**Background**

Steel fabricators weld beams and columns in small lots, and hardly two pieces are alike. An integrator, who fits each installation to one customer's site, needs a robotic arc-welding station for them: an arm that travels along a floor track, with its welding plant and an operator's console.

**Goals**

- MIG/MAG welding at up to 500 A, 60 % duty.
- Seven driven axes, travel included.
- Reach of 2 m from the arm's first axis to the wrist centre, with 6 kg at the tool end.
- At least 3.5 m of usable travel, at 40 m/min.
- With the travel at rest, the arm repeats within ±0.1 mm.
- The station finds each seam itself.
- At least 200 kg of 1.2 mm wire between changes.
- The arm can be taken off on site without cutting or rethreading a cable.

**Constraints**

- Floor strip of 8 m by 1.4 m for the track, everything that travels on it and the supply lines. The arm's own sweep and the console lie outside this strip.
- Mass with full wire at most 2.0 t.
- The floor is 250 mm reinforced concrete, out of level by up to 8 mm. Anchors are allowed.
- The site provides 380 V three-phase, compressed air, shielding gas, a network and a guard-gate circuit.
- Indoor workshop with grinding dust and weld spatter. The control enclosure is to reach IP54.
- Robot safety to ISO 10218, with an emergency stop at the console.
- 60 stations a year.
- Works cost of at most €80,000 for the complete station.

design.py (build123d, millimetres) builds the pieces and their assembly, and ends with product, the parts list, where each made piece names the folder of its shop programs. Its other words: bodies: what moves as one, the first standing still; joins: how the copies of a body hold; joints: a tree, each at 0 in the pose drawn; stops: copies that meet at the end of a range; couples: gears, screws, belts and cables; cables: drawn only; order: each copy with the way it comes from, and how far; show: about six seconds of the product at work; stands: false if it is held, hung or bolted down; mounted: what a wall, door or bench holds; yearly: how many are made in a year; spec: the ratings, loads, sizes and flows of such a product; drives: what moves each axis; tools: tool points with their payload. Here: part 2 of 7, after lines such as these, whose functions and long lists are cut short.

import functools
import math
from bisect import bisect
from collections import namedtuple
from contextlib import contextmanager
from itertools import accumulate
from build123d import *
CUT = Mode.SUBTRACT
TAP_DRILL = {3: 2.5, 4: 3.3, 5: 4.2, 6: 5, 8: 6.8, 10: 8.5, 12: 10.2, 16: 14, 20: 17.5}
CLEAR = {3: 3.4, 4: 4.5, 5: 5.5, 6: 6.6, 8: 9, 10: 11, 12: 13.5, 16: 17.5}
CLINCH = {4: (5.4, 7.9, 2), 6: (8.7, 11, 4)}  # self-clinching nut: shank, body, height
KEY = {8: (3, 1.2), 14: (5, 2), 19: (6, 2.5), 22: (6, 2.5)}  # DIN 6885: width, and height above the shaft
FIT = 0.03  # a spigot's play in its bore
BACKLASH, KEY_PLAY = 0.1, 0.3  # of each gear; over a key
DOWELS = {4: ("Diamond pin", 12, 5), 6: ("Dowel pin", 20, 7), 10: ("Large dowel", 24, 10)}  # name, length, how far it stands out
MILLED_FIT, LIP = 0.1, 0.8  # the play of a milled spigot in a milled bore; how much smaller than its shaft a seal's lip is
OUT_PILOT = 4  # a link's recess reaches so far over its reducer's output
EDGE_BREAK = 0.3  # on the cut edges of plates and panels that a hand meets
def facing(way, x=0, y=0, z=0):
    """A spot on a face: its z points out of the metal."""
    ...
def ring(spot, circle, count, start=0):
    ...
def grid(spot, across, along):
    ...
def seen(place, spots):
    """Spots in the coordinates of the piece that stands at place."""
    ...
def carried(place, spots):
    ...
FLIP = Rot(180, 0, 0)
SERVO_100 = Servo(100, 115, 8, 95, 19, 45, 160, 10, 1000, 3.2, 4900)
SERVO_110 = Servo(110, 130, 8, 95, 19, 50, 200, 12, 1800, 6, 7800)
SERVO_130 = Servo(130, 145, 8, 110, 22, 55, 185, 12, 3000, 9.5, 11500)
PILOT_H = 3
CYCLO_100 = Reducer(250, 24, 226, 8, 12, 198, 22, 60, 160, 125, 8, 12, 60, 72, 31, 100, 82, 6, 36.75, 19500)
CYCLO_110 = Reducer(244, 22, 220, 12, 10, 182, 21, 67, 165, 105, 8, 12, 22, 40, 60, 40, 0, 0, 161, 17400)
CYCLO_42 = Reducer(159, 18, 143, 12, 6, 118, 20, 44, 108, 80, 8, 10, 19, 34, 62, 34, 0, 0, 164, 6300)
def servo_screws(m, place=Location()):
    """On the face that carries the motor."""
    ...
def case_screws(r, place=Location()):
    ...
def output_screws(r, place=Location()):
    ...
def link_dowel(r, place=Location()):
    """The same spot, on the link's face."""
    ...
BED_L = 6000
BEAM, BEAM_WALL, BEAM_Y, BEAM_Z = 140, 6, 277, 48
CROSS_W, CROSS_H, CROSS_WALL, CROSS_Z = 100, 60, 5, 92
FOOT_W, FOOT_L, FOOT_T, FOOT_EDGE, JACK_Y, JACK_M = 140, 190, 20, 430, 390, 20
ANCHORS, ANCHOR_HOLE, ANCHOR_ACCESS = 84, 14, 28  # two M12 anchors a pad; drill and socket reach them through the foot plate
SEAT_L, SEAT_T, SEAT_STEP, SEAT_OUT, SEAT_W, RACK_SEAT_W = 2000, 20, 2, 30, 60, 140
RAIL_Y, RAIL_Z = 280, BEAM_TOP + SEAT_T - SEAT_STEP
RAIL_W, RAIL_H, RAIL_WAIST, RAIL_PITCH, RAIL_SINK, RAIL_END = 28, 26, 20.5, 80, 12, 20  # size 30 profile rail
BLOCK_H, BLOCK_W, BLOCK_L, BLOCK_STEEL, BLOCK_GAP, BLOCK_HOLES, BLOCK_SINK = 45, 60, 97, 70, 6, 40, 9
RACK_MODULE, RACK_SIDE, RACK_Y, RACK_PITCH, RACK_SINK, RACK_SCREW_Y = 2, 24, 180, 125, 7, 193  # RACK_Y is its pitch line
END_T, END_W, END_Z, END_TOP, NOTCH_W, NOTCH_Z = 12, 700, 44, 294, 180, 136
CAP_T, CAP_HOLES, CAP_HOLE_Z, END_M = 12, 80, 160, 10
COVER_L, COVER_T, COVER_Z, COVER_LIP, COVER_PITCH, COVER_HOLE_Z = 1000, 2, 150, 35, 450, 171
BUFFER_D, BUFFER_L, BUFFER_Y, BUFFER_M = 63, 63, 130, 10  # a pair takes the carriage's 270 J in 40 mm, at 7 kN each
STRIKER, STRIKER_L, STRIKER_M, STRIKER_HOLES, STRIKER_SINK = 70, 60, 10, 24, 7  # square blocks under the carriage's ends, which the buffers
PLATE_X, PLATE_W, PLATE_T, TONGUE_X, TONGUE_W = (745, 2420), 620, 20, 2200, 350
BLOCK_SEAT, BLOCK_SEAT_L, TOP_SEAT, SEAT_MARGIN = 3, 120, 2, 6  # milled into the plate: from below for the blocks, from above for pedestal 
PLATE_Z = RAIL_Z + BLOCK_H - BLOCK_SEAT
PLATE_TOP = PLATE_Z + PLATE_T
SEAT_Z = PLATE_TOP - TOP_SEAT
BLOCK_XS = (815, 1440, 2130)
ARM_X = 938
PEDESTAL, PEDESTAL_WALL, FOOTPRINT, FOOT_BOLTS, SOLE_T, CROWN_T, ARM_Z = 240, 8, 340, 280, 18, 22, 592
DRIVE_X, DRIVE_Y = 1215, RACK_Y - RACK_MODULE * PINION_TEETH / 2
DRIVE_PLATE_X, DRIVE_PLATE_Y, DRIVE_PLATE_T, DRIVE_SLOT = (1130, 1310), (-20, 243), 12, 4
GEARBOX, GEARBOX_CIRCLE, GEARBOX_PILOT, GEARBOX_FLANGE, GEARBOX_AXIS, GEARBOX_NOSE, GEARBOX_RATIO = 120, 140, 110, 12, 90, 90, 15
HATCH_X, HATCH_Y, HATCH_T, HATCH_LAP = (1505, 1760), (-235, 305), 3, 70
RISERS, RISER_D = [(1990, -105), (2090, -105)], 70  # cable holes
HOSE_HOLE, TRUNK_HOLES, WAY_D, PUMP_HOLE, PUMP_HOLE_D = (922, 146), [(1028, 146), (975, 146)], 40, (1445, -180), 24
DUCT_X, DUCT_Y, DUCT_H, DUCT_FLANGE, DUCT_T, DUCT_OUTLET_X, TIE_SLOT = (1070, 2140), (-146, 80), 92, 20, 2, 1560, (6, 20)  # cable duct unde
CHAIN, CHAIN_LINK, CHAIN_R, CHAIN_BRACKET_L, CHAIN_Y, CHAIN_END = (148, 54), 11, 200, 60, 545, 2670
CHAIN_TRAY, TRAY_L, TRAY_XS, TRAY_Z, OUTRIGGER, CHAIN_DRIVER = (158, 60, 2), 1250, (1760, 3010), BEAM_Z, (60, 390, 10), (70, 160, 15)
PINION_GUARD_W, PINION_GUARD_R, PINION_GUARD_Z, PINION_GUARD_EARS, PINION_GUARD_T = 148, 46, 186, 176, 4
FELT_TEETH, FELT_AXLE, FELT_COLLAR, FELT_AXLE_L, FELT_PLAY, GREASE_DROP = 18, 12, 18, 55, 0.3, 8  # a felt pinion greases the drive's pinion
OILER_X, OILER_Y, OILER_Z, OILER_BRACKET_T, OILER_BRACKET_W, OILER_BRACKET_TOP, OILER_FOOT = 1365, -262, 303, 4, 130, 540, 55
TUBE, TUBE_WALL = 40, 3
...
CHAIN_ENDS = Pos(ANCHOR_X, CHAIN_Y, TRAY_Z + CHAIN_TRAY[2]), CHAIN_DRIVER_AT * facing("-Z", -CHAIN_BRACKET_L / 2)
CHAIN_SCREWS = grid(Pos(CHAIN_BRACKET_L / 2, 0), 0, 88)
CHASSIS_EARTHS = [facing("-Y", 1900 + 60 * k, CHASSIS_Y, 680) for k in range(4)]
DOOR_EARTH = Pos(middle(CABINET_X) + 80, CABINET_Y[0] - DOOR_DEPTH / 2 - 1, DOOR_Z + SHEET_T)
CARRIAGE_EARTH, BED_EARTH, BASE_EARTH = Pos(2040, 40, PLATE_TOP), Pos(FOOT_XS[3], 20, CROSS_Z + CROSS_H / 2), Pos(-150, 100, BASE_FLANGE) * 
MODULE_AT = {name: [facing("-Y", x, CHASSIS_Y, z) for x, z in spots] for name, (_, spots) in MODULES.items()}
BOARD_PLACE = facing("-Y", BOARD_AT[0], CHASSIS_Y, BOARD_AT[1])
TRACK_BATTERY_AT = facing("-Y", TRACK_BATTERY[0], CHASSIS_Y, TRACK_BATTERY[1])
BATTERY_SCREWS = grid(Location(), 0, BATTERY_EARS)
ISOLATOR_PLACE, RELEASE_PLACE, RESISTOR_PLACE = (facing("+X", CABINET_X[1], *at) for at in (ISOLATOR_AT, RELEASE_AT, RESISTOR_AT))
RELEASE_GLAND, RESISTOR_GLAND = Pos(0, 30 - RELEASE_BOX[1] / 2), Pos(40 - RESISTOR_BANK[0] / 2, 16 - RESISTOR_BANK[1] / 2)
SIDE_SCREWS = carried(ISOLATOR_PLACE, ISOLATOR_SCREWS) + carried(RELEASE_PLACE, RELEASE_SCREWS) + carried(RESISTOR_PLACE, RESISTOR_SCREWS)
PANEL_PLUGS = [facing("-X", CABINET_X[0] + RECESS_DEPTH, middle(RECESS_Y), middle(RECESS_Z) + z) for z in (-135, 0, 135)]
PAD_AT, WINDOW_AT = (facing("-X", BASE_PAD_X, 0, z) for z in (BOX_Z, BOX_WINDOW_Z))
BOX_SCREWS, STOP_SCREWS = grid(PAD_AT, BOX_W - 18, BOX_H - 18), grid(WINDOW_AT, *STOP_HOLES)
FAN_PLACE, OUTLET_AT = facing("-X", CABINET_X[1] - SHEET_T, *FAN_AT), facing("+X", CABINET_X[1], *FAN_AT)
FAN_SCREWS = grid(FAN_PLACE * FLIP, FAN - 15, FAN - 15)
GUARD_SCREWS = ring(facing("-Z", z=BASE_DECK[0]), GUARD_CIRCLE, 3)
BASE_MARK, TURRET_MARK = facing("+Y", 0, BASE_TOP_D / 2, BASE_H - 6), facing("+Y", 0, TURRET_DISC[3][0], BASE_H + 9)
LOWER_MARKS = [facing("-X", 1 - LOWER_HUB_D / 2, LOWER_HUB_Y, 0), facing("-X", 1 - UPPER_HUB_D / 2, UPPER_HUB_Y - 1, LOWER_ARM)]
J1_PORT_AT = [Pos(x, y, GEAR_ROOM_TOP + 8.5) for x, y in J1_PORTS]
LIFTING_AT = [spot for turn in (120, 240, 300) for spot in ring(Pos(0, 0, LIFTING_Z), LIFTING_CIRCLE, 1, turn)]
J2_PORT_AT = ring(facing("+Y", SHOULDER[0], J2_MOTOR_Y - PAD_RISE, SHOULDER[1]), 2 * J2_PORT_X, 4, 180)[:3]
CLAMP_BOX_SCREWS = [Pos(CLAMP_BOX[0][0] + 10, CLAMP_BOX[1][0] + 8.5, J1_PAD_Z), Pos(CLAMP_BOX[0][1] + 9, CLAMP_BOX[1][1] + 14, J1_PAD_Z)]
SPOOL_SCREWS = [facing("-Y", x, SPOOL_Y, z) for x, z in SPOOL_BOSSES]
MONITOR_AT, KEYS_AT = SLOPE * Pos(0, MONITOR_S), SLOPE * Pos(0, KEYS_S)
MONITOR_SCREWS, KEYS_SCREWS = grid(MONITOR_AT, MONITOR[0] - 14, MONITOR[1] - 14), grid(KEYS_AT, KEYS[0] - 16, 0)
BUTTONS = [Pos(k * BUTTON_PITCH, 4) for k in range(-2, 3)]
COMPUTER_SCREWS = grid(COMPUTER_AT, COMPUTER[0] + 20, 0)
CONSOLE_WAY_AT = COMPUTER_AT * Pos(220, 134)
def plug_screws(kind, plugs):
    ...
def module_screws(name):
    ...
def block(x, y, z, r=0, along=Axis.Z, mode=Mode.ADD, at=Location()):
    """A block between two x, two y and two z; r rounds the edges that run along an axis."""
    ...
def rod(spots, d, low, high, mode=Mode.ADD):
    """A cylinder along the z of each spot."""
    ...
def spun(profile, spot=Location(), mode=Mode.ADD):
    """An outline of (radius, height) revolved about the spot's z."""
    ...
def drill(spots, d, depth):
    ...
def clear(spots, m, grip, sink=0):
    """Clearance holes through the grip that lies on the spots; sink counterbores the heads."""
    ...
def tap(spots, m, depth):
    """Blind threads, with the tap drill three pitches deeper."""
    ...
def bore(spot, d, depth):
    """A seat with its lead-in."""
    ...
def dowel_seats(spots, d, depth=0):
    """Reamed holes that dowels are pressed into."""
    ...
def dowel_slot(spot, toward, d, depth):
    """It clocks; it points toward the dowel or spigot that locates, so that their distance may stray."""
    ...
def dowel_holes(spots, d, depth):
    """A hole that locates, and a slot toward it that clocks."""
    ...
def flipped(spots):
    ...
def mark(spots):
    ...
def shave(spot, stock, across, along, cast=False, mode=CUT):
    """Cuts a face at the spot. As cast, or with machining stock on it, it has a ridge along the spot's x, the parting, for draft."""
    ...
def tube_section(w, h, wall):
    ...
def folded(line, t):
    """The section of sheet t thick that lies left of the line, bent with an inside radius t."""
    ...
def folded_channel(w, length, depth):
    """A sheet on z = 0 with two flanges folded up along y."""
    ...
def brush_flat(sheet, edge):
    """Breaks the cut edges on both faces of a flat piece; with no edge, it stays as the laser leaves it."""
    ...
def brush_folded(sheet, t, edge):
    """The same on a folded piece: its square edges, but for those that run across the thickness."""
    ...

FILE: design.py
def gear_outline(module, teeth, backlash=BACKLASH, helix=0):
    """Involute teeth, 20 degrees, cut across the axis; a tooth stands on +x."""
    lean = math.cos(math.radians(helix))
    pitch = module * teeth / (2 * lean)
    base, root = pitch * math.cos(math.atan(math.tan(math.radians(20)) / lean)), pitch - 1.25 * module
    involute = lambda r: math.tan(a := math.acos(min(base / r, 1))) - a
    half = lambda r: (math.pi * module / (2 * lean) - backlash) / (2 * pitch) + involute(pitch) - involute(r)
    point = lambda r, a: (r * math.cos(a), r * math.sin(a))
    foot, tip = max(base, root), pitch + module
    radii, edges = (foot, foot + (pitch - foot) / 3, pitch, (pitch + tip) / 2, tip), []  # a flank is two arcs, and runs straight on below the base circle
    for k in range(teeth):
        a, b = 2 * math.pi * k / teeth, 2 * math.pi * (k + 1) / teeth
        up, down = [point(r, a - half(r)) for r in radii], [point(r, a + half(r)) for r in radii[::-1]]
        gap = [down[-1], *([point(root, a + half(root)), point(root, b - half(root))] if base > root else []), point(foot, b - half(foot))]
        edges += [Edge.make_three_point_arc(*side[n:n + 3]) for side in (up, down) for n in (0, 2)]
        edges += [Edge.make_line(up[-1], down[0]), *(Edge.make_line(p, q) for p, q in zip(gap, gap[1:]))]
    return Face(Wire(edges))


def keyway(d, low, high, spot=Location()):
    block((0, d / 2 + KEY[d][1] + KEY_PLAY), both(KEY[d][0]), (low, high), mode=CUT, at=spot)


# ---------------------------------------------------------------- lofted bodies
def section(x, y0, y1, z0, z1, n, mid, slope):
    """The outline across X at x: y0 to y1 wide at height mid, z0 to z1 high. n: 2 an ellipse, 6 nearly square. Both halves lean in by slope, the draft."""
    y, half, edges = (y0 + y1) / 2, (y1 - y0) / 2, []
    for high, power in zip((z1 - mid, z0 - mid), n):
        lean = min(slope * abs(high), 0.6 * half)
        turns = [k * math.pi / 400 for k in range(401)]
        rise = [abs(math.sin(t)) ** (2 / power) if 0 < k < 400 else 0 for k, t in enumerate(turns)]
        fine = [Vector(x, y + (half - lean * r) * math.copysign(abs(math.cos(t)) ** (2 / power), math.cos(t)), mid + high * r) for t, r in zip(turns, rise)]
        run = [0, *accumulate((b - a).length for a, b in zip(fine, fine[1:]))]
        spots = [(bisect(run, s := run[-1] * k / 12) - 1, s) for k in range(1, 12)]
        points = [fine[0], *(fine[i] + (fine[i + 1] - fine[i]) * ((s - run[i]) / (run[i + 1] - run[i])) for i, s in spots), fine[-1]]
        ways = [Vector(0, -lean, way * high).normalized() * (run[-1] / 12) for way in (1, -1)]
        edges.append(Edge.make_spline(points, ways, parameters=list(range(13)), scale=False))
    return Wire(edges)


def rounded(s, depth, how):
    """Rows that close the end s over depth: a "dome", a barrel about "y" or "z", or "flat" with an edge of that radius."""
    x, y0, y1, z0, z1, n, mid = s
    y, out = (y0 + y1) / 2, []
    for f in (0.12, 0.2, 0.3, 0.4, 0.5, 0.6, 0.7, 0.8, 0.87, 0.93, 0.97, 0.99, 1):
        fy, fz = {"dome": (f, f), "y": (1 - (1 - f) ** 4 * 0.6, f), "z": (f, 1 - (1 - f) ** 4 * 1.3), "flat": (1, 1)}[how]
        edge = abs(depth) * (1 - f) * (how == "flat")
        out.append((x + depth * (1 - math.sqrt(1 - f * f)), y + (y0 - y) * fy + edge, y + (y1 - y) * fy - edge, mid + (z0 - mid) * fz + edge, mid + (z1 - mid) * fz - edge, n, mid))
    return out


def even(rows):
    """Rows at even steps, on curves that pass through the given ones and never overshoot them."""
    flat = [(*r[:5], *(r[5] if isinstance(r[5], tuple) else (r[5], r[5])), r[6]) for r in rows]
    steps = [math.hypot(b[0] - a[0], max(abs(v - u) for u, v in zip(a[1:5], b[1:5]))) for a, b in zip(flat, flat[1:])]
    rates = [[(v - u) / h for u, v in zip(a, b)] for a, b, h in zip(flat, flat[1:], steps)]
    slopes = [rates[0], *([2 * p * q / (p + q) if p * q > 0 else 0 for p, q in zip(a, b)] for a, b in zip(rates, rates[1:])), rates[-1]]
    out, count = [], min(max(round(sum(steps) / 15), 20), 40)
    for i in range(count):
        s, k = i * sum(steps) / (count - 1), 0
        while k < len(steps) - 1 and s > steps[k]:
            s, k = s - steps[k], k + 1
        t, h = s / steps[k], steps[k]
        r = [(1 + 2 * t) * (1 - t) ** 2 * a + t * (1 - t) ** 2 * h * p + t * t * (3 - 2 * t) * b + t * t * (t - 1) * h * q for a, b, p, q in zip(flat[k], flat[k + 1], slopes[k], slopes[k + 1])]
        out.append((*r[:5], (r[5], r[6]), r[7]))
    return out


def body(rows, wall=0, start=None, end=None, draft=1.5, at=Plane.XY):
    """A smooth solid along X through rows (x, y0, y1, z0, z1, n, mid). start, end: (depth, how) closes that end. With wall: the room inside."""
    if wall:
        slope = lambda k, i: (rows[min(k + 1, len(rows) - 1)][i] - rows[max(k - 1, 0)][i]) / (rows[min(k + 1, len(rows) - 1)][0] - rows[max(k - 1, 0)][0])
        rows = [(r[0], *(r[i] + wall * math.hypot(1, slope(k, i)) * (1 if i % 2 else -1) for i in range(1, 5)), *r[5:]) for k, r in enumerate(rows)]
    for way, how in ((1, start), (-1, end)):
        if how:
            first, rest = (rows[0], rows[1:]) if way > 0 else (rows[-1], rows[-2::-1])
            rows = (rounded((first[0] + way * wall, *first[1:]), way * max(how[0] - wall, 1), how[1]) + rest)[::way]
    rows = even(rows)
    near = [(rows[max(k - 1, 0)], rows[min(k + 1, len(rows) - 1)]) for k in range(len(rows))]
    steep = [min(math.hypot(1, max(abs(b[1] - a[1]), abs(b[2] - a[2])) / (b[0] - a[0])), 4) for a, b in near]
    return Solid.make_loft([at * section(*r, math.tan(math.radians(draft)) * s) for r, s in zip(rows, steep)])


# ---------------------------------------------------------------- track
COVER_HOLES = [COVER_L / 2 + k * COVER_PITCH for k in (-1, 0, 1)]
COVER_STARTS = range(0, BED_L, COVER_L)
SEAT_STARTS = range(0, BED_L, SEAT_L)
RAIL_HOLES = [RAIL_PITCH * (k + 0.5) for k in range(SEAT_L // RAIL_PITCH)]
RACK_HOLES = [RACK_PITCH * (k + 0.5) for k in range(SEAT_L // RACK_PITCH)]
CROSS_L = 2 * BEAM_Y - BEAM


def make_tube(length, w=TUBE, h=TUBE, wall=TUBE_WALL, start=0, end=0, holes=()):
    """Sawn tube along x; start and end lean its cuts. holes: (spots, diameter, depth)."""
    with BuildPart() as tube:
        extrude(Plane.YZ.offset(-2 * h * bool(start)) * tube_section(w, h, wall), length + 2 * h * (bool(start) + bool(end)))
        for x, lean, keep in ((0, start, Keep.TOP), (length, end, Keep.BOTTOM)):
            if lean:
                split(bisect_by=Plane((x, 0, 0), z_dir=(1, 0, -math.tan(math.radians(lean)))), keep=keep)
        for spots, d, depth in holes:
            drill(spots, d, depth)
    return tube.part


def make_bar(length, w, h, start=0, taps=()):
    """Sawn solid bar along x, where a tube's wall is too thin for a thread. taps: (spots, thread, depth)."""
    with BuildPart() as bar:
        with BuildSketch(Plane.YZ.offset(-h)):
            RectangleRounded(w, h, 2 * TUBE_WALL)
        extrude(amount=length + h)
        split(bisect_by=Plane((0, 0, 0), z_dir=(1, 0, -math.tan(math.radians(start)))))
        for threads_ in taps:
            tap(*threads_)
    return bar.part


def make_flat(w, h, t, r=0, holes=(), windows=(), edge=0):
    """Cut plate on z = 0, about its middle. holes: (spots, diameter); windows: (spot, w, h, r)."""
    with BuildPart() as plate:
        with BuildSketch():
            RectangleRounded(w, h, r) if r else Rectangle(w, h)
            for spots, d in holes:
                with Locations(*[(spot.position.X, spot.position.Y) for spot in spots]):
                    Circle(d / 2, mode=CUT)
            for spot, across, along, corner in windows:
                with Locations(spot):
                    RectangleRounded(across, along, corner, mode=CUT)
        extrude(amount=t)
        brush_flat(plate, edge)
    return plate.part


def make_bed_beam():
    screws = [facing("+Y", x0 + x, BEAM / 2, COVER_HOLE_Z - BEAM_Z - BEAM / 2) for x0 in COVER_STARTS for x in COVER_HOLES]
    return make_tube(BED_L, BEAM, BEAM, BEAM_WALL, holes=[(screws, 6, BEAM_WALL)])


def make_cross_member():
    return make_tube(CROSS_L, CROSS_W, CROSS_H, CROSS_WALL, holes=[([facing("-Z", CROSS_L / 2, 0, -CROSS_H / 2)], 6.6, CROSS_WALL)])  # vent


def make_foot_plate():
    jack = Pos(0, JACK_Y - FOOT_EDGE + FOOT_L / 2)
    return make_flat(FOOT_W, FOOT_L, FOOT_T, 6, [([jack], JACK_M), (grid(jack, ANCHORS, 0), ANCHOR_ACCESS)])


def make_beam_cap():
    inside = BEAM - 2 * BEAM_WALL
    return make_flat(inside, inside, CAP_T, BEAM_WALL, [(grid(Pos(0, CAP_HOLE_Z - BEAM_Z - BEAM / 2), CAP_HOLES, 0), END_M)])


def make_seat(width):
    """The rail lies on y = 0 against a shoulder; the wide seat carries the rack too."""
    with BuildPart() as seat:
        block((0, SEAT_L), (SEAT_OUT - width, SEAT_OUT), (0, SEAT_T))
        block((0, SEAT_L), (SEAT_OUT - width, RAIL_W / 2), (SEAT_T - SEAT_STEP, SEAT_T), mode=CUT)
        rod([Pos(x, 0) for x in RAIL_HOLES], 8, 0, SEAT_T, CUT)
        if width == RACK_SEAT_W:
            rod([Pos(x, RACK_SCREW_Y - RAIL_Y) for x in RACK_HOLES], 6, 0, SEAT_T, CUT)
    return seat.part


END_SCREWS = [spot for s in SIDES for spot in grid(Pos(s * BEAM_Y, CAP_HOLE_Z), CAP_HOLES, 0)]
BUFFERS = grid(Pos(0, PLATE_Z - STRIKER / 2), 2 * BUFFER_Y, 0)


def make_end_plate():
    with BuildPart() as plate:
        with BuildSketch():
            with Locations((0, middle((END_Z, END_TOP)))):
                RectangleRounded(END_W, END_TOP - END_Z, 3)
            with Locations((0, END_TOP)):
                RectangleRounded(NOTCH_W, 2 * (END_TOP - NOTCH_Z), 4, mode=CUT)
        extrude(amount=END_T)
        clear(END_SCREWS, END_M, END_T)
        rod(BUFFERS, BUFFER_M, 0, END_T, CUT)
    return plate.part


def make_side_cover(edge=EDGE_BREAK):
    with BuildPart() as cover:
        extrude(Plane.YZ * folded([(COVER_T, COVER_Z), (COVER_T, END_TOP), (COVER_T - COVER_LIP, END_TOP)], COVER_T), COVER_L / 2 - 0.5, both=True)
        brush_folded(cover, COVER_T, edge)
        clear([facing("+Y", x - COVER_L / 2, 0, COVER_HOLE_Z) for x in COVER_HOLES], 6, COVER_T)
    return cover.part


def make_chain_tray(edge=EDGE_BREAK):
    """The energy chain's lower run lies in it."""
    w, h, t = CHAIN_TRAY
    with BuildPart() as tray:
        extrude(Plane.YZ * folded([(-w / 2, h), (-w / 2, 0), (w / 2, 0), (w / 2, h)], t), TRAY_L - 2, dir=(1, 0, 0))
        brush_folded(tray, t, edge)
    return tray.part


# ---------------------------------------------------------------- carriage
TOP_SEATS = [(both(FOOTPRINT + 2 * SEAT_MARGIN, ARM_X), both(FOOTPRINT + 2 * SEAT_MARGIN)),
             (both(size(DRIVE_PLATE_X) + 2 * SEAT_MARGIN, middle(DRIVE_PLATE_X)), both(size(DRIVE_PLATE_Y) + 2 * (SEAT_MARGIN + DRIVE_SLOT), middle(DRIVE_PLATE_Y)))]
# The blocks on the rack's side lie against their seats' shoulders; the others have 1 mm of room.
BLOCK_SEATS = [(both(BLOCK_SEAT_L, x), sorted((s * (RAIL_Y - BLOCK_W / 2 - (s < 0)), s * (PLATE_W / 2 + 20)))) for x in BLOCK_XS for s in SIDES]
SEAT_R = 8

def make_carriage_plate():
    length, tongue = size(PLATE_X), TONGUE_X - PLATE_X[0]
    with BuildPart() as plate:
        with BuildSketch():
            half = [(0, PLATE_W / 2), (tongue, PLATE_W / 2), (tongue, TONGUE_W / 2), (length, TONGUE_W / 2)]
            Polygon(*[(x, -y) for x, y in half], *half[::-1], align=None)
            fillet(vertices(), 10)
            with Locations((middle(HATCH_X) - PLATE_X[0], 0)):
                RectangleRounded(size(HATCH_X) - HATCH_LAP, 300, 20, mode=CUT)
        extrude(amount=PLATE_T)
        for seats, z in ((TOP_SEATS, (SEAT_Z, PLATE_TOP)), (BLOCK_SEATS, (PLATE_Z, PLATE_Z + BLOCK_SEAT))):
            for x, y in seats:
                block(x, y, z, SEAT_R, mode=CUT, at=PLATE_AT.inverse())
        for spots, d in ((WAYS_UP, WAY_D), ([Pos(*RISERS[1], PLATE_TOP)], RISER_D), ([Pos(*PUMP_HOLE, PLATE_TOP)], PUMP_HOLE_D)):
            drill(seen(PLATE_AT, spots), d, PLATE_T)
        dowel_seats(seen(PLATE_AT, SOLE_PINS), 10, PLATE_T)
        drill(seen(PLATE_AT, [Pos(DRIVE_X, DRIVE_Y, PLATE_TOP)]), GEARBOX_PILOT + 2 * DRIVE_SLOT, PLATE_T)
        clear(seen(PLATE_AT, [at * spot for at in BLOCK_AT for spot in BLOCK_SCREWS]), 8, PLATE_T - BLOCK_SEAT, BLOCK_SINK)
        clear(seen(PLATE_AT, LIMIT_SCREWS), 6, PLATE_T)
        drill(seen(PLATE_AT, PINION_GUARD_SCREWS + DUCT_SCREWS), 6, PLATE_T)
        drill(seen(PLATE_AT, [at * spot for at in STRIKER_AT for spot in STRIKER_SCREWS]), STRIKER_M, PLATE_T)
        for spots, m in ((SOLE_SCREWS, 12), (DRIVE_PLATE_SCREWS, 10), (HATCH_SCREWS + [CARRIAGE_EARTH], 6), (OILER_FOOT_SCREWS, 8), (TRANSFORMER_SCREWS, 8), ([at * spot for at in STAND_SOLE_AT for spot in STAND_SOLE_SCREWS], 10)):
            drill(seen(PLATE_AT, spots), m, PLATE_T)
    return plate.part


def make_striker():
    with BuildPart() as striker:
        block(both(STRIKER_L), both(STRIKER), (0, STRIKER), 2, Axis.X)
        clear(STRIKER_SCREWS, STRIKER_M, STRIKER, STRIKER_SINK)
    return striker.part


def make_cable_duct(edge=EDGE_BREAK):
    """It hangs under the carriage; the cables are tied down through its slots."""
    w, t, rim = size(DUCT_Y) / 2, DUCT_T, size(DUCT_Y) / 2 + DUCT_FLANGE
    with BuildPart() as duct:
        extrude(Plane.YZ * folded([(-rim, -t), (-w, -t), (-w, -DUCT_H), (w, -DUCT_H), (w, -t), (rim, -t)], t), size(DUCT_X) / 2, both=True)
        with BuildSketch(Plane.XY.offset(-DUCT_H)):
            with GridLocations(200, 44, 6, 5):
                RectangleRounded(*TIE_SLOT, 2)
        extrude(amount=t, mode=CUT)
        brush_folded(duct, t, edge)
        clear(seen(DUCT_AT, DUCT_SCREWS), 6, t)
        drill(seen(DUCT_AT, [DUCT_OUTLET]), CONSOLE_WAY, t)
    return duct.part


def make_chain_driver():
    """The energy chain's moving end is screwed under it."""
    return make_flat(*CHAIN_DRIVER, 5, [(seen(CHAIN_DRIVER_AT, carried(CHAIN_ENDS[1], CHAIN_SCREWS)), 6)])


CHAIN_ARM_L = CHAIN_Y + CHAIN_DRIVER[1] / 2 - 10 - INNER_Y - TUBE / 2
DRIVE_PLATE_AT = Pos(middle(DRIVE_PLATE_X), middle(DRIVE_PLATE_Y), SEAT_Z)
HATCH_AT = Pos(middle(HATCH_X), middle(HATCH_Y), PLATE_TOP)


def make_gearbox_plate():
    """Its slots set the pinion's backlash."""
    slots = [(spot, CLEAR[10], CLEAR[10] + 2 * DRIVE_SLOT, CLEAR[10] / 2 - 0.01) for spot in seen(DRIVE_PLATE_AT, DRIVE_PLATE_SCREWS)]
    return make_flat(size(DRIVE_PLATE_X), size(DRIVE_PLATE_Y), DRIVE_PLATE_T, 6, [(seen(DRIVE_PLATE_AT, [GEARBOX_AT]), GEARBOX_PILOT + 0.4), (seen(DRIVE_PLATE_AT, GEARBOX_SCREWS), 8)], slots)


def make_pinion_guard():
    """It hangs under the carriage, lets the rack through, and carries the felt pinion's axle."""
    w, r, t, depth = PINION_GUARD_W, PINION_GUARD_R, PINION_GUARD_T, PLATE_Z - PINION_GUARD_Z
    seat, rack = RAIL_Y + SEAT_OUT - RACK_SEAT_W - DRIVE_Y, RACK_Y + RACK_SIDE - DRIVE_Y
    axle = PINION_GUARD_AT.inverse() * FELT_AT
    with BuildPart() as guard:
        block(both(w), (-r, rack + 2 * t), (-depth, 0), 16)
        block(both(PINION_GUARD_EARS + 20), (-30, -10), (-t, 0), 6)
        block(both(w - 2 * t), (t - r, rack + t), (t - depth, 0), 12, mode=CUT)
        block(both(2 * w), (seat - 3, 3 * r), (-depth, RAIL_Z + RACK_SIDE + 3 - PLATE_Z), mode=CUT)
        drill(facing("+Y", axle.position.X, rack + 2 * t, -GREASE_DROP), 5, t)  # grease line
        clear([axle * FLIP], 6, t)
        clear(seen(PINION_GUARD_AT, PINION_GUARD_SCREWS), 6, t)
    return guard.part


def make_hatch():
    return make_flat(size(HATCH_X), size(HATCH_Y), HATCH_T, 5, [(seen(HATCH_AT, HATCH_SCREWS), CLEAR[6])])


SOLE_AT, CROWN_AT = Pos(ARM_X, 0, SEAT_Z), Pos(ARM_X, 0, ARM_Z - CROWN_T)


def sole_blank(t):
    (right, y), (left, _) = TRUNK_HOLES[0], HOSE_HOLE
    notch = (Pos(middle((left, right)) - ARM_X, y + WAY_D / 2 + 5), right - left + WAY_D + 14, 2 * WAY_D + 20, 20)
    return make_flat(FOOTPRINT, FOOTPRINT, t, 20, [(grid(Location(), FOOT_BOLTS, FOOT_BOLTS), CLEAR[12]), ([Location()], PEDESTAL / 2)], [notch])


def make_pedestal_sole():
    with BuildPart() as sole:
        add(sole_blank(SOLE_T))
        faces = sole.faces().sort_by(Axis.Z)
        chamfer(faces[0].outer_wire().edges() + faces[-1].outer_wire().edges(), EDGE_BREAK)
        dowel_holes(flipped(seen(SOLE_AT, SOLE_PINS)), 10, DOWELS[10][2] + 2)
    return sole.part


def crown_blank(t):
    return make_flat(FOOTPRINT, FOOTPRINT, t, 20, [(grid(Location(), FOOT_BOLTS, FOOT_BOLTS), 16), ([Location()], PEDESTAL / 2)])


def make_pedestal_crown():
    with BuildPart() as crown:
        add(crown_blank(CROWN_T))
        dowel_seats(seen(CROWN_AT, CROWN_PINS), 10)
    return crown.part


PEDESTAL_L = ARM_Z - CROWN_T - SEAT_Z - SOLE_T
PEDESTAL_TUBE_AT = PEDESTAL_AT * Rot(0, -90, 0)


def make_pedestal_tube():
    return make_tube(PEDESTAL_L, PEDESTAL, PEDESTAL, PEDESTAL_WALL, holes=[(seen(PEDESTAL_TUBE_AT, CLEANER_ARM_SCREWS), 8, PEDESTAL_WALL), (seen(PEDESTAL_TUBE_AT, JUNCTION_SCREWS), 6, PEDESTAL_WALL)])


CLEANER_ARM_L = ARM_X - PEDESTAL / 2 - CLEANER_FLANGE_T - CLEANER_KNEE
CLEANER_MITRE = (90 - CLEANER_TILT) / 2
CLEANER_POST_AT = CLEANER_AT * Rot(0, -90, 0)
POST_TAPS = [(seen(Rot(0, -90, 0), CLEANER_SCREWS), 8, 17), (seen(Rot(0, -90, 0), REGULATOR_SCREWS), 6, 13)]


def make_cleaner_post():
    return make_bar(CLEANER_POST, TUBE, TUBE, -CLEANER_MITRE, POST_TAPS)


def make_cleaner_flange():
    return make_flat(CLEANER_FLANGE, CLEANER_FLANGE, CLEANER_FLANGE_T, 5, [(grid(Location(), CLEANER_FLANGE - 21, CLEANER_FLANGE - 21), CLEAR[8])])


OILER_BRACKET_AT = Pos(OILER_X, OILER_Y, PLATE_TOP)


def make_oiler_bracket():
    with BuildPart() as bracket:
        extrude(Plane.YZ * folded([(0, OILER_BRACKET_TOP - PLATE_TOP), (0, 0), (OILER_FOOT, 0)], OILER_BRACKET_T), OILER_BRACKET_W / 2, both=True)
        clear(seen(OILER_BRACKET_AT, OILER_FOOT_SCREWS), 8, OILER_BRACKET_T)
        clear(seen(OILER_BRACKET_AT, OILER_SCREWS), 6, OILER_BRACKET_T)
    return bracket.part


STAND_Z = PLATE_TOP + STAND_SOLE_T
STAND_H = FRAME_Z - TUBE / 2 - STAND_Z
STRUT_Z = STAND_Z + 17
STRUT_L = (FRAME_Z - TUBE / 2 - STRUT_Z) / math.sin(math.radians(STRUT_ANGLE))
DECK_AT = Pos(middle(DECK_X), 0, DECK_TOP - DECK_T)
TRAY_BEAM_AT = [Pos(DECK_X[0], s * INNER_Y, FRAME_Z) for s in SIDES]


def make_stand_sole():
    return make_flat(STAND_END - DECK_X[0], STAND_SOLE_W, STAND_SOLE_T, 4, [(STAND_SOLE_SCREWS, CLEAR[10])])


def make_deck():
    access = [at * spot for at in STAND_SOLE_AT for spot in STAND_SOLE_SCREWS]
    return make_flat(size(DECK_X) - 12, DECK_W - 12, DECK_T, 4, [(seen(DECK_AT, COOLER_SCREWS), CLEAR[8]), (seen(DECK_AT, SKID_SCREWS), CLEAR[6]), (seen(DECK_AT, access), 22), (seen(DECK_AT, [Pos(*at) for at in RISERS]), RISER_D)])


def make_disc(d, t, hole, edge=0):
    with BuildPart() as disc:
        with BuildSketch():
            Circle(d / 2)
            Circle(hole / 2, mode=CUT)
        extrude(amount=t)
        brush_flat(disc, edge)
    return disc.part


def make_drum_tray(edge=EDGE_BREAK):
    return make_disc(TRAY_D + 6, TRAY_T, 30, edge)


def make_lip_seal(d, w, shaft):
    with BuildPart() as seal:
        back, lip = shaft / 2 + 0.2, (shaft - LIP) / 2
        spun([(back, 0), (d / 2, 0), (d / 2, w), (back, w), (lip, 0.7 * w), (lip, 0.3 * w)])
    return seal.part


MAST_L = MAST_TOP - MAST_AT.position.Z - MAST_FOOT_T


def make_mast_foot():
    return make_flat(MAST_FOOT, TUBE + 4, MAST_FOOT_T, 5, [(seen(MAST_AT, MAST_SCREWS), CLEAR[10]), ([Location()], 14)])


def make_mast_pad():
    return make_flat(MAST_FOOT, TUBE + 4, MAST_PAD_T, 5, [(seen(MAST_AT, MAST_SCREWS), 10)])


def make_boom():
    with BuildPart() as boom:
        add(make_tube(size(BOOM_X)))
        chamfer(boom.edges().filter_by(Axis.X, reverse=True), EDGE_BREAK)
    return boom.part


def make_loop():
    """It hangs from z = 0."""
    with BuildPart() as loop:
        with BuildLine(Plane.XZ) as line:
            Line((-LOOP_R, 0), (-LOOP_R, -LOOP_LEG))
            ThreePointArc((-LOOP_R, -LOOP_LEG), (0, -LOOP_LEG - LOOP_R), (LOOP_R, -LOOP_LEG))
            Line((LOOP_R, -LOOP_LEG), (LOOP_R, 0))
        with BuildSketch():
            with Locations((-LOOP_R, 0)):
                Circle(LOOP_D / 2)
        sweep(path=line.wire())
    return loop.part


# ---------------------------------------------------------------- controller cabinet
CABINET_AT = Pos(middle(CABINET_X), middle(CABINET_Y), CABINET_Z[0])
CABINET_H = size(CABINET_Z) - 2 * SHEET_T
FRAME_AT = facing("-Y", middle(CABINET_X), CABINET_Y[0] + FRAME_T, middle(CABINET_Z))
DOOR_AT = facing("+Y", middle(CABINET_X), CABINET_Y[0] - DOOR_DEPTH, middle((DOOR_Z, CABINET_Z[1])))
LEDGE_AT = Pos(middle(CABINET_X), CABINET_Y[0] - (DOOR_DEPTH - 5) / 2, DOOR_Z - FRAME_T)
RECESS_AT = facing("-X", CABINET_X[0] + RECESS_DEPTH + SHEET_T, middle(RECESS_Y), middle(RECESS_Z))
CHASSIS_AT = facing("-Y", middle(CHASSIS_X), CHASSIS_Y, middle(CHASSIS_Z))
SKID_PLACES = [at * Rot(0, 0, 90) * Pos(-SKID_L / 2, 0, SKID_H / 2) for at in SKID_AT]
SKID_TAPS = seen(SKID_PLACES[0], SKID_SCREWS[:2]), 6, 12
GROMMET_AT = {y: facing("-X", CABINET_X[0], y, GROMMET_Z) for y in GROMMETS}


def make_cabinet_shell():
    w, d = size(CABINET_X) / 2, size(CABINET_Y) / 2
    with BuildPart() as shell:
        extrude(Pos(0, 0, SHEET_T) * folded([(w, FRAME_T - d), (w, d), (-w, d), (-w, FRAME_T - d)], SHEET_T), CABINET_H, dir=(0, 0, 1))
        block(both(size(RECESS_Y)), both(size(RECESS_Z)), (0, RECESS_DEPTH + 5), 3, mode=CUT, at=CABINET_AT.inverse() * RECESS_AT)
        for y, hole in GROMMETS.items():
            drill(seen(CABINET_AT, [GROMMET_AT[y]]), hole, SHEET_T)
        clear(seen(CABINET_AT, FAN_SCREWS), 4, SHEET_T)
        block(both(ISOLATOR + 2), both(ISOLATOR + 2), (-SHEET_T, 0), 4, mode=CUT, at=CABINET_AT.inverse() * ISOLATOR_PLACE)
        drill(seen(CABINET_AT, [RELEASE_PLACE * RELEASE_GLAND, RESISTOR_PLACE * RESISTOR_GLAND]), GLAND_D + 1, SHEET_T)
        drill(seen(CABINET_AT, SIDE_SCREWS), CLINCH[4][0], SHEET_T)
        for k in range(-4, 5):  # guard slots of the fan
            block(both(VENT[0] + 14), both(VENT[1], 11 * k), (-5, 1), 2, mode=CUT, at=CABINET_AT.inverse() * FAN_PLACE)
    return shell.part


def make_cabinet_floor():
    vents = [(Pos(*INLET_AT) * Pos(x, 14 * k - 49), *VENT, 2) for x in (-90, 0, 90) for k in range(8)]
    return make_flat(size(CABINET_X), size(CABINET_Y), SHEET_T, 4, [(seen(CABINET_AT, [Pos(*at) for at in RISERS]), RISER_D)], vents)


def make_cabinet_frame():
    opening = (DOOR_Z + 15, LATCH_Z - 14)
    return make_flat(size(CABINET_X), CABINET_H, FRAME_T, 0, [(seen(FRAME_AT, LATCHES), CLINCH[6][0])], [(Pos(0, middle(opening) - middle(CABINET_Z)), size(CABINET_X) - 40, size(opening), 8)])


DOOR_H, DOOR_RIM = CABINET_Z[1] - DOOR_Z, DOOR_DEPTH - DOOR_PLAY
SILL_AT, DOOR_TOP_AT = (Pos(middle(CABINET_X), CABINET_Y[0] - DOOR_DEPTH, z) for z in (DOOR_Z, CABINET_Z[1] - SHEET_T))
PANEL_W = size(RECESS_Y) + 2 * SHEET_T
PANEL_CAP_AT = [Pos(RECESS_AT.position.X, middle(RECESS_Y), z) * Rot(0, 0, 90) for z in (RECESS_Z[0] - SHEET_T, RECESS_Z[1])]


def make_cabinet_door():
    with BuildPart() as door:
        folded_channel(size(CABINET_X), DOOR_H - 2 * SHEET_T, DOOR_RIM)
        rod(seen(DOOR_AT, LATCHES), CLEAR[10], 0, DOOR_DEPTH, CUT)
    return door.part


def make_channel_cap(w, depth, edge=0):
    """It is seam-welded over the end of a channel whose back lies on y = 0, and ground flush."""
    with BuildPart() as cap:
        with BuildSketch() as outline:
            Rectangle(w, depth, align=(Align.CENTER, Align.MIN))
            fillet(outline.vertices().group_by(Axis.Y)[0], 2 * SHEET_T)
        extrude(amount=SHEET_T)
        brush_flat(cap, edge)
    return cap.part


def make_door_sill(edge=EDGE_BREAK):
    with BuildPart() as sill:
        add(make_channel_cap(size(CABINET_X), DOOR_RIM, edge))
        drill(seen(SILL_AT, DOOR_SCREWS), CLINCH[4][0], SHEET_T)
        drill(seen(SILL_AT, [DOOR_EARTH]), 6, SHEET_T)
    return sill.part


def make_door_rim():
    """Welded in flush with the door's edges, it presses on the gasket's whole width."""
    w = size(CABINET_X)
    return make_flat(w - 2 * SHEET_T, DOOR_H - 2 * SHEET_T, SHEET_T, windows=[(Location(), w - 2 * GASKET_W, DOOR_H - 2 * GASKET_W, 2)])


def make_door_gasket():
    w = size(CABINET_X)
    return make_flat(w, DOOR_H, GASKET_T, windows=[(Location(), w - 2 * GASKET_W, DOOR_H - 2 * GASKET_W, 2)])


def make_door_ledge(edge=EDGE_BREAK):
    return make_flat(size(CABINET_X) - 40, DOOR_DEPTH - 5, FRAME_T, 0, [(seen(LEDGE_AT, DOOR_SCREWS), CLEAR[4])], edge=edge)


def make_plug_panel():
    with BuildPart() as panel:
        folded_channel(PANEL_W, size(RECESS_Z), RECESS_DEPTH)
        for plug in seen(RECESS_AT, PANEL_PLUGS):
            block(*map(both, SIGNAL_PLUG.window), (-SHEET_T, 0), 3, mode=CUT, at=plug)
            drill(plug_screws(SIGNAL_PLUG, [plug]), CLINCH[4][0], SHEET_T)
    return panel.part


def make_chassis():
    """It carries the drives."""
    w = size(CHASSIS_X) / 2
    with BuildPart() as chassis:
        extrude(Plane.XZ * folded([(w, -CHASSIS_DEPTH), (w, 0), (-w, 0), (-w, -CHASSIS_DEPTH)], CHASSIS_T), size(CHASSIS_Z) / 2, both=True)
        drill(seen(CHASSIS_AT, [at * spot for name in MODULES for at in MODULE_AT[name] for spot in module_screws(name)]), 4, CHASSIS_T)
        drill(seen(CHASSIS_AT, carried(BOARD_PLACE, BOARD_POSTS) + carried(TRACK_BATTERY_AT, BATTERY_SCREWS)), 3, CHASSIS_T)
        drill(seen(CHASSIS_AT, CHASSIS_EARTHS), 6, CHASSIS_T)
    return chassis.part


def make_skid():
    return make_bar(SKID_L, TUBE, SKID_H, taps=[SKID_TAPS])


def make_brake_board():
    """Seven switches for the motors' brakes."""
    return make_flat(*BOARD, BOARD_T, 0, [(BOARD_POSTS, 3.2)])


# ---------------------------------------------------------------- console
CONSOLE_INSIDE = CONSOLE_W - 2 * SHEET_T
DESK_FLOOR = DESK_Z - DESK_DEPTH
DESK_Y = (DESK_FRONT + 10, DESK_BACK + KEYBOARD[1])
CONSOLE_DOOR_AT = facing("-Y", 0, CONSOLE_FRONT + SHEET_T, middle(HATCHWAY_Z))
HANDLE_AT = facing("-Y", LOCK_AT[0], CONSOLE_FRONT, LOCK_AT[1])
HINGE_XY = ((HATCHWAY_W - DOOR_GAP) / 2, CONSOLE_FRONT - HINGE_D / 2 - 0.5)
MAGNET_D, MAGNET_T, MAGNET_AT, STOP_STRIP = 20, 3, Pos(30 - HATCHWAY_W / 2, 8), (HATCHWAY_W, 48)  # 28 N
STOP_STRIP_AT = facing("+Y", 0, CONSOLE_FRONT + SHEET_T, HATCHWAY_Z[1] - 8)


def legs(width):
    """What is cut away between two legs, in a panel whose foot is y = 0."""
    with BuildSketch(mode=Mode.PRIVATE) as gap:
        Polygon((width / 2 - LEG_TIP, 0), (width / 2 - LEG_TOP, LEG_H), (LEG_TOP - width / 2, LEG_H), (LEG_TIP - width / 2, 0), align=None)
        fillet(gap.vertices().group_by(Axis.Y)[-1], 10)
    return gap.sketch


def make_console_side(edge=EDGE_BREAK):
    with BuildPart() as side:
        with BuildSketch():
            Polygon((CONSOLE_BACK, 0), (CONSOLE_BACK, CONSOLE_TOP), (CONSOLE_BROW, CONSOLE_TOP), (DESK_BACK, DESK_Z), (DESK_FRONT, DESK_Z), (DESK_FRONT, DESK_FLOOR), (CONSOLE_FRONT, CHIN_Z), (CONSOLE_FRONT, 0), align=None)
            fillet(vertices(), 2 * SHEET_T)
            add(Pos(middle((CONSOLE_FRONT, CONSOLE_BACK)), 0) * legs(CONSOLE_BACK - CONSOLE_FRONT), mode=CUT)
            with BuildSketch(mode=CUT):  # a knock-out on two tabs
                with Locations(KNOCKOUT_AT):
                    RectangleRounded(*KNOCKOUT, 30)
                    RectangleRounded(KNOCKOUT[0] - 4, KNOCKOUT[1] - 4, 28, mode=CUT)
                    Rectangle(6, 2 * KNOCKOUT[1], mode=CUT)
        extrude(amount=SHEET_T)
        brush_flat(side, edge)
    return side.part


def make_console_front(edge=EDGE_BREAK):
    with BuildPart() as front:
        extrude(Plane.YZ * folded([(DESK_FRONT, DESK_Z), (DESK_FRONT, DESK_FLOOR), (CONSOLE_FRONT, CHIN_Z), (CONSOLE_FRONT, 0)], SHEET_T), CONSOLE_INSIDE / 2, both=True)
        extrude(Plane.XZ.offset(-CONSOLE_FRONT) * legs(CONSOLE_W), 5, both=True, mode=CUT)
        block(both(HATCHWAY_W), both(10, CONSOLE_FRONT), HATCHWAY_Z, 4, Axis.Y, CUT)
        brush_folded(front, SHEET_T, edge)
    return front.part


def make_console_hood():
    with BuildPart() as hood:
        extrude(Plane.YZ * folded([(CONSOLE_BACK - SHEET_T, CONSOLE_TOP), (CONSOLE_BROW, CONSOLE_TOP), (DESK_BACK, DESK_Z), (DESK_BACK, DESK_FLOOR + SHEET_T)], SHEET_T), CONSOLE_INSIDE / 2, both=True)
        block(both(MONITOR[0] - 30), both(MONITOR[1] - 30), (-5, 1), 4, mode=CUT, at=MONITOR_AT)
        block(both(KEYS[0] - 40), both(KEYS[1] - 36, 4), (-5, 1), 4, mode=CUT, at=KEYS_AT)
        block(both(KEYBOARD_SLOT[0]), both(10, DESK_BACK), both(2 * KEYBOARD_SLOT[1], DESK_FLOOR + SHEET_T), 4, Axis.Y, CUT)
        drill(MONITOR_SCREWS + KEYS_SCREWS, CLINCH[4][0], SHEET_T)
    return hood.part


def make_console_back(edge=EDGE_BREAK):
    with BuildPart() as back:
        with BuildSketch():
            Rectangle(CONSOLE_INSIDE, CONSOLE_TOP, align=(Align.CENTER, Align.MIN))
            add(legs(CONSOLE_W), mode=CUT)
            with Locations((0, 300), (0, CONSOLE_TOP - 200)):  # vents
                with GridLocations(90, 14, 3, 6):
                    SlotOverall(*VENT, mode=CUT)
        extrude(amount=SHEET_T)
        brush_flat(back, edge)
    return back.part


CONSOLE_FLOOR_AT = Pos(0, middle((CONSOLE_FRONT, CONSOLE_BACK)), LEG_H + 10)


def make_console_floor():
    return make_flat(CONSOLE_INSIDE, CONSOLE_BACK - CONSOLE_FRONT - 2 * SHEET_T, SHEET_T, 0, [(seen(CONSOLE_FLOOR_AT, COMPUTER_SCREWS), CLINCH[4][0]), (seen(CONSOLE_FLOOR_AT, [CONSOLE_WAY_AT]), CONSOLE_WAY)])


def make_console_door(edge=EDGE_BREAK):
    return make_flat(HATCHWAY_W - 2 * DOOR_GAP, size(HATCHWAY_Z) - 2 * DOOR_GAP, SHEET_T, 2, [(seen(CONSOLE_DOOR_AT, grid(HANDLE_AT, 0, 50)), CLEAR[4])], edge=edge)

def make_button_plate(edge=EDGE_BREAK):
    return make_flat(*KEYS, SHEET_T, 2, [(BUTTONS, BUTTON_HOLE), (grid(Location(), KEYS[0] - 16, 0), CLEAR[4])], edge=edge)


# ---------------------------------------------------------------- arm: castings
BASE_PAD_TOP, STOP_PAD_T = BOX_Z + BOX_H / 2 + 4, 34


@functools.cache
def base_skin(stock=0):
    """The pad of the connector box runs on past its face; in the mould, that part is a core print."""
    with BuildPart() as skin:
        with BuildSketch(Plane.XY.offset(-stock)):
            RectangleRounded(FOOTPRINT, FOOTPRINT, 26)
        extrude(amount=BASE_FLANGE + stock, taper=2)
        spun([(0, 1), (BASE_D / 2, 1), (BASE_TOP_D / 2, BASE_H + stock), (0, BASE_H + stock)])
        with BuildSketch(Plane.XY.offset(-stock)):
            with Locations((BASE_PAD_X / 2 - 20, 0)):
                Rectangle(-BASE_PAD_X + 40, BOX_W + 14)
        extrude(amount=BASE_PAD_TOP + stock, taper=1.5)
    return skin.part


@functools.cache
def base_rooms(stock=0):
    """The hollows under and over the deck."""
    r, (low, high) = BASE_ROOM_D / 2, BASE_DECK
    with BuildPart() as under:
        spun([(0, -stock), (r + 4, -stock), (r, low - 6), (r - 8, low + 2), (BASE_HUB_D / 2 + 2, low + 2), (BASE_HUB_D / 2 - stock, low - stock), (0, low - stock)])
        block(*map(both, BOX_WINDOW), (-40, 0), BOX_WINDOW_R, at=WINDOW_AT)
        block((BASE_PAD_X - 60, BASE_PAD_X), both(BASE_D), (-stock, BASE_PAD_TOP))
    with BuildPart() as over:
        seat, rim = CYCLO_100.out_d / 2 - stock, high + OUT_PILOT + stock
        spun([(0, high + stock), (seat - 2, high + stock), (seat - 1, rim), ((BASE_HUB_D - stock) / 2, rim), (BASE_HUB_D / 2 + 4, high - 4), (r - 8, high - 4), (r - 2, high + 2), (r, BASE_H + stock), (0, BASE_H + stock)])
    return under.part, over.part


def make_base():
    with BuildPart() as base:
        add(base_skin())
        add(base_rooms(), mode=CUT)
        rod(Location(), GUARD_D, *BASE_DECK, CUT)
        rod(ring(Location(), DRAIN_CIRCLE, 4, 45), DRAIN_D, BASE_DECK[0], BASE_DECK[1], CUT)
        clear(grid(Location(), FOOT_BOLTS, FOOT_BOLTS), 16, BASE_FLANGE, 7)
        clear(output_screws(CYCLO_100, J1_UNIT), CYCLO_100.out_screw, size(BASE_DECK))
        bore(Pos(0, 0, BASE_DECK[1] + OUT_PILOT), CYCLO_100.out_d + FIT, OUT_PILOT)
        dowel_slot(*link_dowel(CYCLO_100, J1_UNIT), Pos(0, 0, BASE_DECK[1]), 10, DOWELS[10][2] + 2)
        dowel_holes(flipped(seen(ARM, CROWN_PINS)), 10, DOWELS[10][2] + 2)
        drill(STOP_SCREWS, STOP_M, STOP_PAD_T)
        mark(BASE_MARK)
        tap(GUARD_SCREWS, 4, 10)
        tap(BOX_SCREWS, 5, 12)
        tap(BASE_EARTH, 6, 13)
    return base.part


@functools.cache
def turret_skin(stock=0):
    r, back = J2_RING_D / 2, J2_MOTOR_Y - PAD_RISE
    with BuildPart() as skin:
        add(body(TURRET_LUG, at=UPRIGHT))
        shave(facing("-Z", z=LUG_Z[0]), 0, 40, (0, 300), True)
        shave(facing("+Z", z=LUG_Z[1]), 0, 120, (0, 300), True)
        spun([(radius, z - 8 * (z == J1_Z)) for radius, z in TURRET_DISC])
        shave(J1_UNIT, stock, 300, both(300))
        spun([(0, J2_Y - stock), (r - 4, J2_Y - stock), (r - 3.6, -6), (r - 0.6, -3), (r, 0), (r - 1.2, back - 10), (r - 4, back - 3), (r - 11, back), (0, back)], facing("+Y", SHOULDER[0], 0, SHOULDER[1]))
        add(body(TURRET_NECK, start=(10, "y"), at=UPRIGHT))
        for y in RING_LIP_Y:
            with BuildSketch(Plane(facing("-Y", SHOULDER[0], 0, SHOULDER[1]))):
                SlotArc(Edge.make_circle(r, start_angle=RING_LIP[0], end_angle=RING_LIP[1]), RING_LIP[2])
            extrude(amount=-y, taper=1.5)
        (x, z), pad, (root, face) = DISC_PAD
        with BuildSketch(Plane(facing("-Y", x, root, z))):
            RectangleRounded(*pad, 10)
        extrude(amount=root - face, taper=3)
        spun([(0, stock), (r - 3, stock), (r - 1, 80), (0, 80)], J2_UNIT, CUT)
        block(both(MOTOR_PAD), both(MOTOR_PAD), (-stock, 8), 8, at=J2_MOTOR)
        add(body(TURRET_TAIL, start=(16, "y"), end=(16, "y"), at=LYING))
    return skin.part


@functools.cache
def turret_rooms(stock=0):
    """The J1 gear room, the J2 grease room and the eye in the stop lug."""
    pilot, seat = CYCLO_100.body / 2 - stock, J1_Z + CYCLO_100.depth + 1 - stock
    with BuildPart() as gears:
        spun([(0, J1_Z - 9), (pilot, J1_Z - 9), (pilot, seat), (GEAR_ROOM_D / 2, seat), (GEAR_ROOM_D / 2, GEAR_ROOM_TOP - 4), (GEAR_ROOM_D / 2 - 4, GEAR_ROOM_TOP), (0, GEAR_ROOM_TOP)])
        block(*NECK_POCKET, 10, None)
        rod(Pos(-J1_CENTRES, 0), PINION_ROOM_D, PINION_ROOM_Z, J1_PAD_Z + 20)
    pilot, seat, motor = CYCLO_110.body / 2 - stock, -CYCLO_110.depth - 1 + stock, J2_Y - J2_MOTOR_Y
    with BuildPart() as grease:
        spun([(0, 9), (pilot, 9), (pilot, seat), (pilot + stock - 6, seat), (pilot + stock - 6, motor + MOTOR_WALL + 6), (pilot + stock - 12, motor + MOTOR_WALL), (SERVO_130.pilot / 2 - stock, motor + MOTOR_WALL), (SERVO_130.pilot / 2 - stock, motor - 9), (0, motor - 9)], J2_UNIT)
    with BuildPart() as eye:
        block(*LUG_EYE, 6, Axis.X)
    return gears.part, grease.part, eye.part


def make_turret():
    with BuildPart() as turret:
        add(turret_skin())
        add(turret_rooms(), mode=CUT)
        block((-240, -38), both(170), (J1_PAD_Z, J1_PAD_Z + 10), mode=CUT)
        bore(J1_MOTOR * FLIP, SERVO_110.pilot, PILOT_H + 2)
        bore(facing("-Z", z=SEAL_Z), SEAL_D, SEAL_W)
        rod(Location(), GUARD_D + 4, SEAL_Z, J1_PAD_Z + 30, CUT)
        block(both(CONDUIT_D + 2, middle(CLAMP_BOX[0])), CONDUIT_SLOT, (CONDUIT_Z, J1_PAD_Z), 12, mode=CUT)
        rod(J1_PORT_AT + J2_PORT_AT, PORT_M, -24, 6, CUT)
        rod(LIFTING_AT, PORT_M, -16, 4, CUT)
        drill(LIFTING_AT, TAP_DRILL[PORT_M], LIFTING_Z - J1_Z + 10)
        bore(J1_UNIT, CYCLO_100.body, 2)
        bore(J2_UNIT, CYCLO_110.body, 2)
        bore(J2_MOTOR * FLIP, SERVO_130.pilot, 2)
        tap(case_screws(CYCLO_100, J1_UNIT), CYCLO_100.screw, 20)
        tap(case_screws(CYCLO_110, J2_UNIT), CYCLO_110.screw, 22)
        tap(servo_screws(SERVO_110, J1_MOTOR), SERVO_110.screw, 16)
        tap(servo_screws(SERVO_130, J2_MOTOR), SERVO_130.screw, 16)
        tap(CLAMP_BOX_SCREWS, 5, 12)
        mark(TURRET_MARK)
    return turret.part


# The lower arm's hubs: reducer, height, face, diameter, floor under the screws' heads, and its diameter
HUBS = ((CYCLO_110, 0, LOWER_HUB_Y, LOWER_HUB_D, LOWER_FLOOR, LOWER_SPOT_D), (CYCLO_42, LOWER_ARM, UPPER_HUB_Y, UPPER_HUB_D, UPPER_FLOOR, UPPER_SPOT_D))
HUB_PINS = seen(Pos(SHOULDER[0], 0, SHOULDER[1]), link_dowel(CYCLO_110, J2_UNIT)) + carried(Pos(0, 0, LOWER_ARM), link_dowel(CYCLO_42, J3_UNIT))


def lower_arm_rows():
    return [(*row, (3.5, 6.5), ARM_PARTING) for row in LOWER_ARM_ROWS]


def mouth(points, floor):
    """An opening in the lower arm's outer face, from its floor outward."""
    with BuildPart() as opening:
        for y, taper in ((floor, 1), (SPOOL_Y - 24, 0.965)):
            cx, cz = (sum(p[k] for p in points) / len(points) for k in (0, 1))
            with BuildSketch(Plane(facing("-Y", 0, y, 0))):
                with BuildLine():
                    Spline(*[(cx + (x - cx) * taper, cz + (z - cz) * taper) for x, z in points], periodic=True)
                make_face()
        loft()
    return opening.part


@functools.cache
def lower_arm_skin(stock=0):
    with BuildPart() as skin:
        add(body(lower_arm_rows(), start=(98, "z"), end=(86, "z"), draft=2.2, at=UPRIGHT))
        for unit, z, y, d, _, _ in HUBS:
            seat, rim = unit.out_d / 2 - stock, y + OUT_PILOT + stock
            spun([(0, ARM_PARTING + 2), (d / 2, ARM_PARTING + 2), (d / 2 - 1, rim), (seat - 1, rim), (seat - 2, y + stock),
                  (HUB_EYE / 2 + (HUB_RECESS + stock) / 2, y + stock), (HUB_EYE / 2, y - HUB_RECESS), (0, y - HUB_RECESS)], facing("+Y", 0, 0, z))
        for spot in SPOOL_SCREWS:
            spun([(0, -18), (SPOOL_BOSS_D / 2 + 3, -18), (SPOOL_BOSS_D / 2, stock), (0, stock)], spot)
    return skin.part


@functools.cache
def lower_arm_room():
    """The harness way, from mouth to mouth."""
    with BuildPart() as room:
        add(body([(*row, (3.5, 4.5), middle(row[3:])) for row in LOWER_ROOM_ROWS], at=UPRIGHT))
        add(mouth(LOWER_MOUTH, LOWER_FLOOR - 2))
        add(mouth(UPPER_MOUTH, UPPER_FLOOR - 2))
    return room.part


def make_lower_arm():
    with BuildPart() as arm:
        add(lower_arm_skin())
        add(lower_arm_room(), mode=CUT)
        for (unit, z, face, _, floor, d), pin in zip(HUBS, HUB_PINS):
            bore(facing("+Y", 0, face + OUT_PILOT, z), unit.out_d + FIT, OUT_PILOT)
            spun([(HUB_EYE / 2, 0), (d / 2, 0), (d / 2, 6), (HUB_EYE / 2, 6)], facing("-Y", 0, floor, z), CUT)
            rod(facing("-Y", 0, face, z), HUB_TOOLING_D, 0, face - floor + 6, CUT)  # tooling hole
            clear(ring(facing("-Y", 0, face, z), unit.out_circle, unit.out_count, 180 / unit.out_count), unit.out_screw, face - floor)
            dowel_slot(pin, Pos(0, face, z), 10, DOWELS[10][2] + 2)
        drill(SPOOL_SCREWS, 10, 26)
        mark(LOWER_MARKS)
    return arm.part


ELBOW_COVER_SEAT = facing("-Y", ELBOW_COVER_AT[0], BARREL_SIDE, ELBOW_COVER_AT[1])


@functools.cache
def elbow_skin(stock=0):
    r = J3_RING_D / 2
    with BuildPart() as skin:
        add(body(BARREL_ROWS, start=(22, "flat"), at=Plane(Pos(0, 0, ELBOW_RISE) * Location(LYING))))
        block((0, 300), (BARREL_FLAT, 100), (0, 400), mode=CUT)
        shave(facing("-X", BARREL_X[0] + 2, 0, ELBOW_RISE) * Rot(0, 0, 90), 0, 180, both(200), True)
        add(body(ELBOW_NECK, at=UPRIGHT))
        with BuildPart(mode=CUT):
            shave(facing("+X", BARREL_X[1]) * Rot(0, 0, 90), stock, 180, (0, 300), mode=Mode.ADD)
            shave(facing("+Z", z=CHIN_TOP), stock, 180, (0, 300), mode=Mode.INTERSECT)
        block((0, 300), (-100, BARREL_SIDE + 2), (0, 400), mode=CUT)
        with BuildSketch(Plane(ELBOW_COVER_SEAT).offset(stock)):  # pad of the cover
            RectangleRounded(*ELBOW_COVER, 34)
        extrude(amount=BARREL_SIDE - stock + 10, taper=-1.2)
        spun([(0, J3_SHROUD_Y), (r - 5, J3_SHROUD_Y), (r - 2, J3_SHROUD_Y + 3), (r, 0), (r - 1, J3_MOTOR_Y - 6), (r - 7 - stock, J3_MOTOR_Y + stock), (0, J3_MOTOR_Y + stock)], facing("+Y"))
        boss, (near, far) = ELBOW_BOSS_D / 2, ELBOW_BOSS_Y
        spun([(0, near), (boss - 10, near), (boss - 4, near + 3), (boss - 2, near + 8), (boss, 0), (boss - 2, far - 4), (boss - 8, far), (0, far)], facing("+Y", ELBOW_BOSS[0], 0, ELBOW_BOSS[1]))
        for y in SHELF_Y:  # shelf of the wire feeder
            with BuildSketch(Plane.XZ):
                Polygon((SHELF_X[1] + 22, SHELF_Z[1] - 18), (SHELF_X[1], SHELF_Z[1] + 4), (SHELF_X[0], SHELF_Z[1] + 4), (SHELF_X[0], SHELF_Z[0]), (SHELF_X[1] - 30, SHELF_Z[0] - 18), align=None)
            extrude(amount=abs(y), dir=(0, y, 0), taper=1.5)
    return skin.part


@functools.cache
def elbow_rooms(stock=0):
    """The room in barrel and neck, and the J3 reducer's room."""
    axis, r = facing("+X", 0, 0, ELBOW_RISE), BARREL_D / 2 - BARREL_WALL
    with BuildPart() as barrel:
        spun([(0, BARREL_X[0] - 5), (ELBOW_WAY_D / 2, BARREL_X[0] - 5), (ELBOW_WAY_D / 2, BARREL_X[0] + 10), (r - 24, BARREL_X[0] + 10), (r - 11, BARREL_X[0] + 24), (r - 7, BARREL_X[1] - 34), (BARREL_MOUTH / 2, BARREL_X[1] - 20), (BARREL_MOUTH / 2, BARREL_X[1] + 9), (0, BARREL_X[1] + 9)], axis)
        block((0, 300), (BARREL_FLAT - BARREL_WALL, 100), (0, 400), mode=CUT)
        add(body(NECK_ROOM, at=UPRIGHT))
        block(both(ELBOW_WINDOW[0], ELBOW_WINDOW_AT[0]), (BARREL_SIDE - 5, -20), both(ELBOW_WINDOW[1], ELBOW_WINDOW_AT[1]), 12, Axis.Y)
    recess, pilot, room, motor = CYCLO_42.od / 2 + 3, CYCLO_42.body / 2 - stock, -CYCLO_42.depth - 5, SERVO_100.pilot / 2 - stock
    with BuildPart() as reducer:
        spun([(0, J3_Y - J3_SHROUD_Y + 9), (recess, J3_Y - J3_SHROUD_Y + 9), (recess, stock), (pilot, stock), (pilot, room), (J3_ROOM_D / 2, room), (J3_ROOM_D / 2, room - 20), (motor, room - 20), (motor, J3_Y - J3_MOTOR_Y - 9), (0, J3_Y - J3_MOTOR_Y - 9)], J3_UNIT)
    return barrel.part, reducer.part
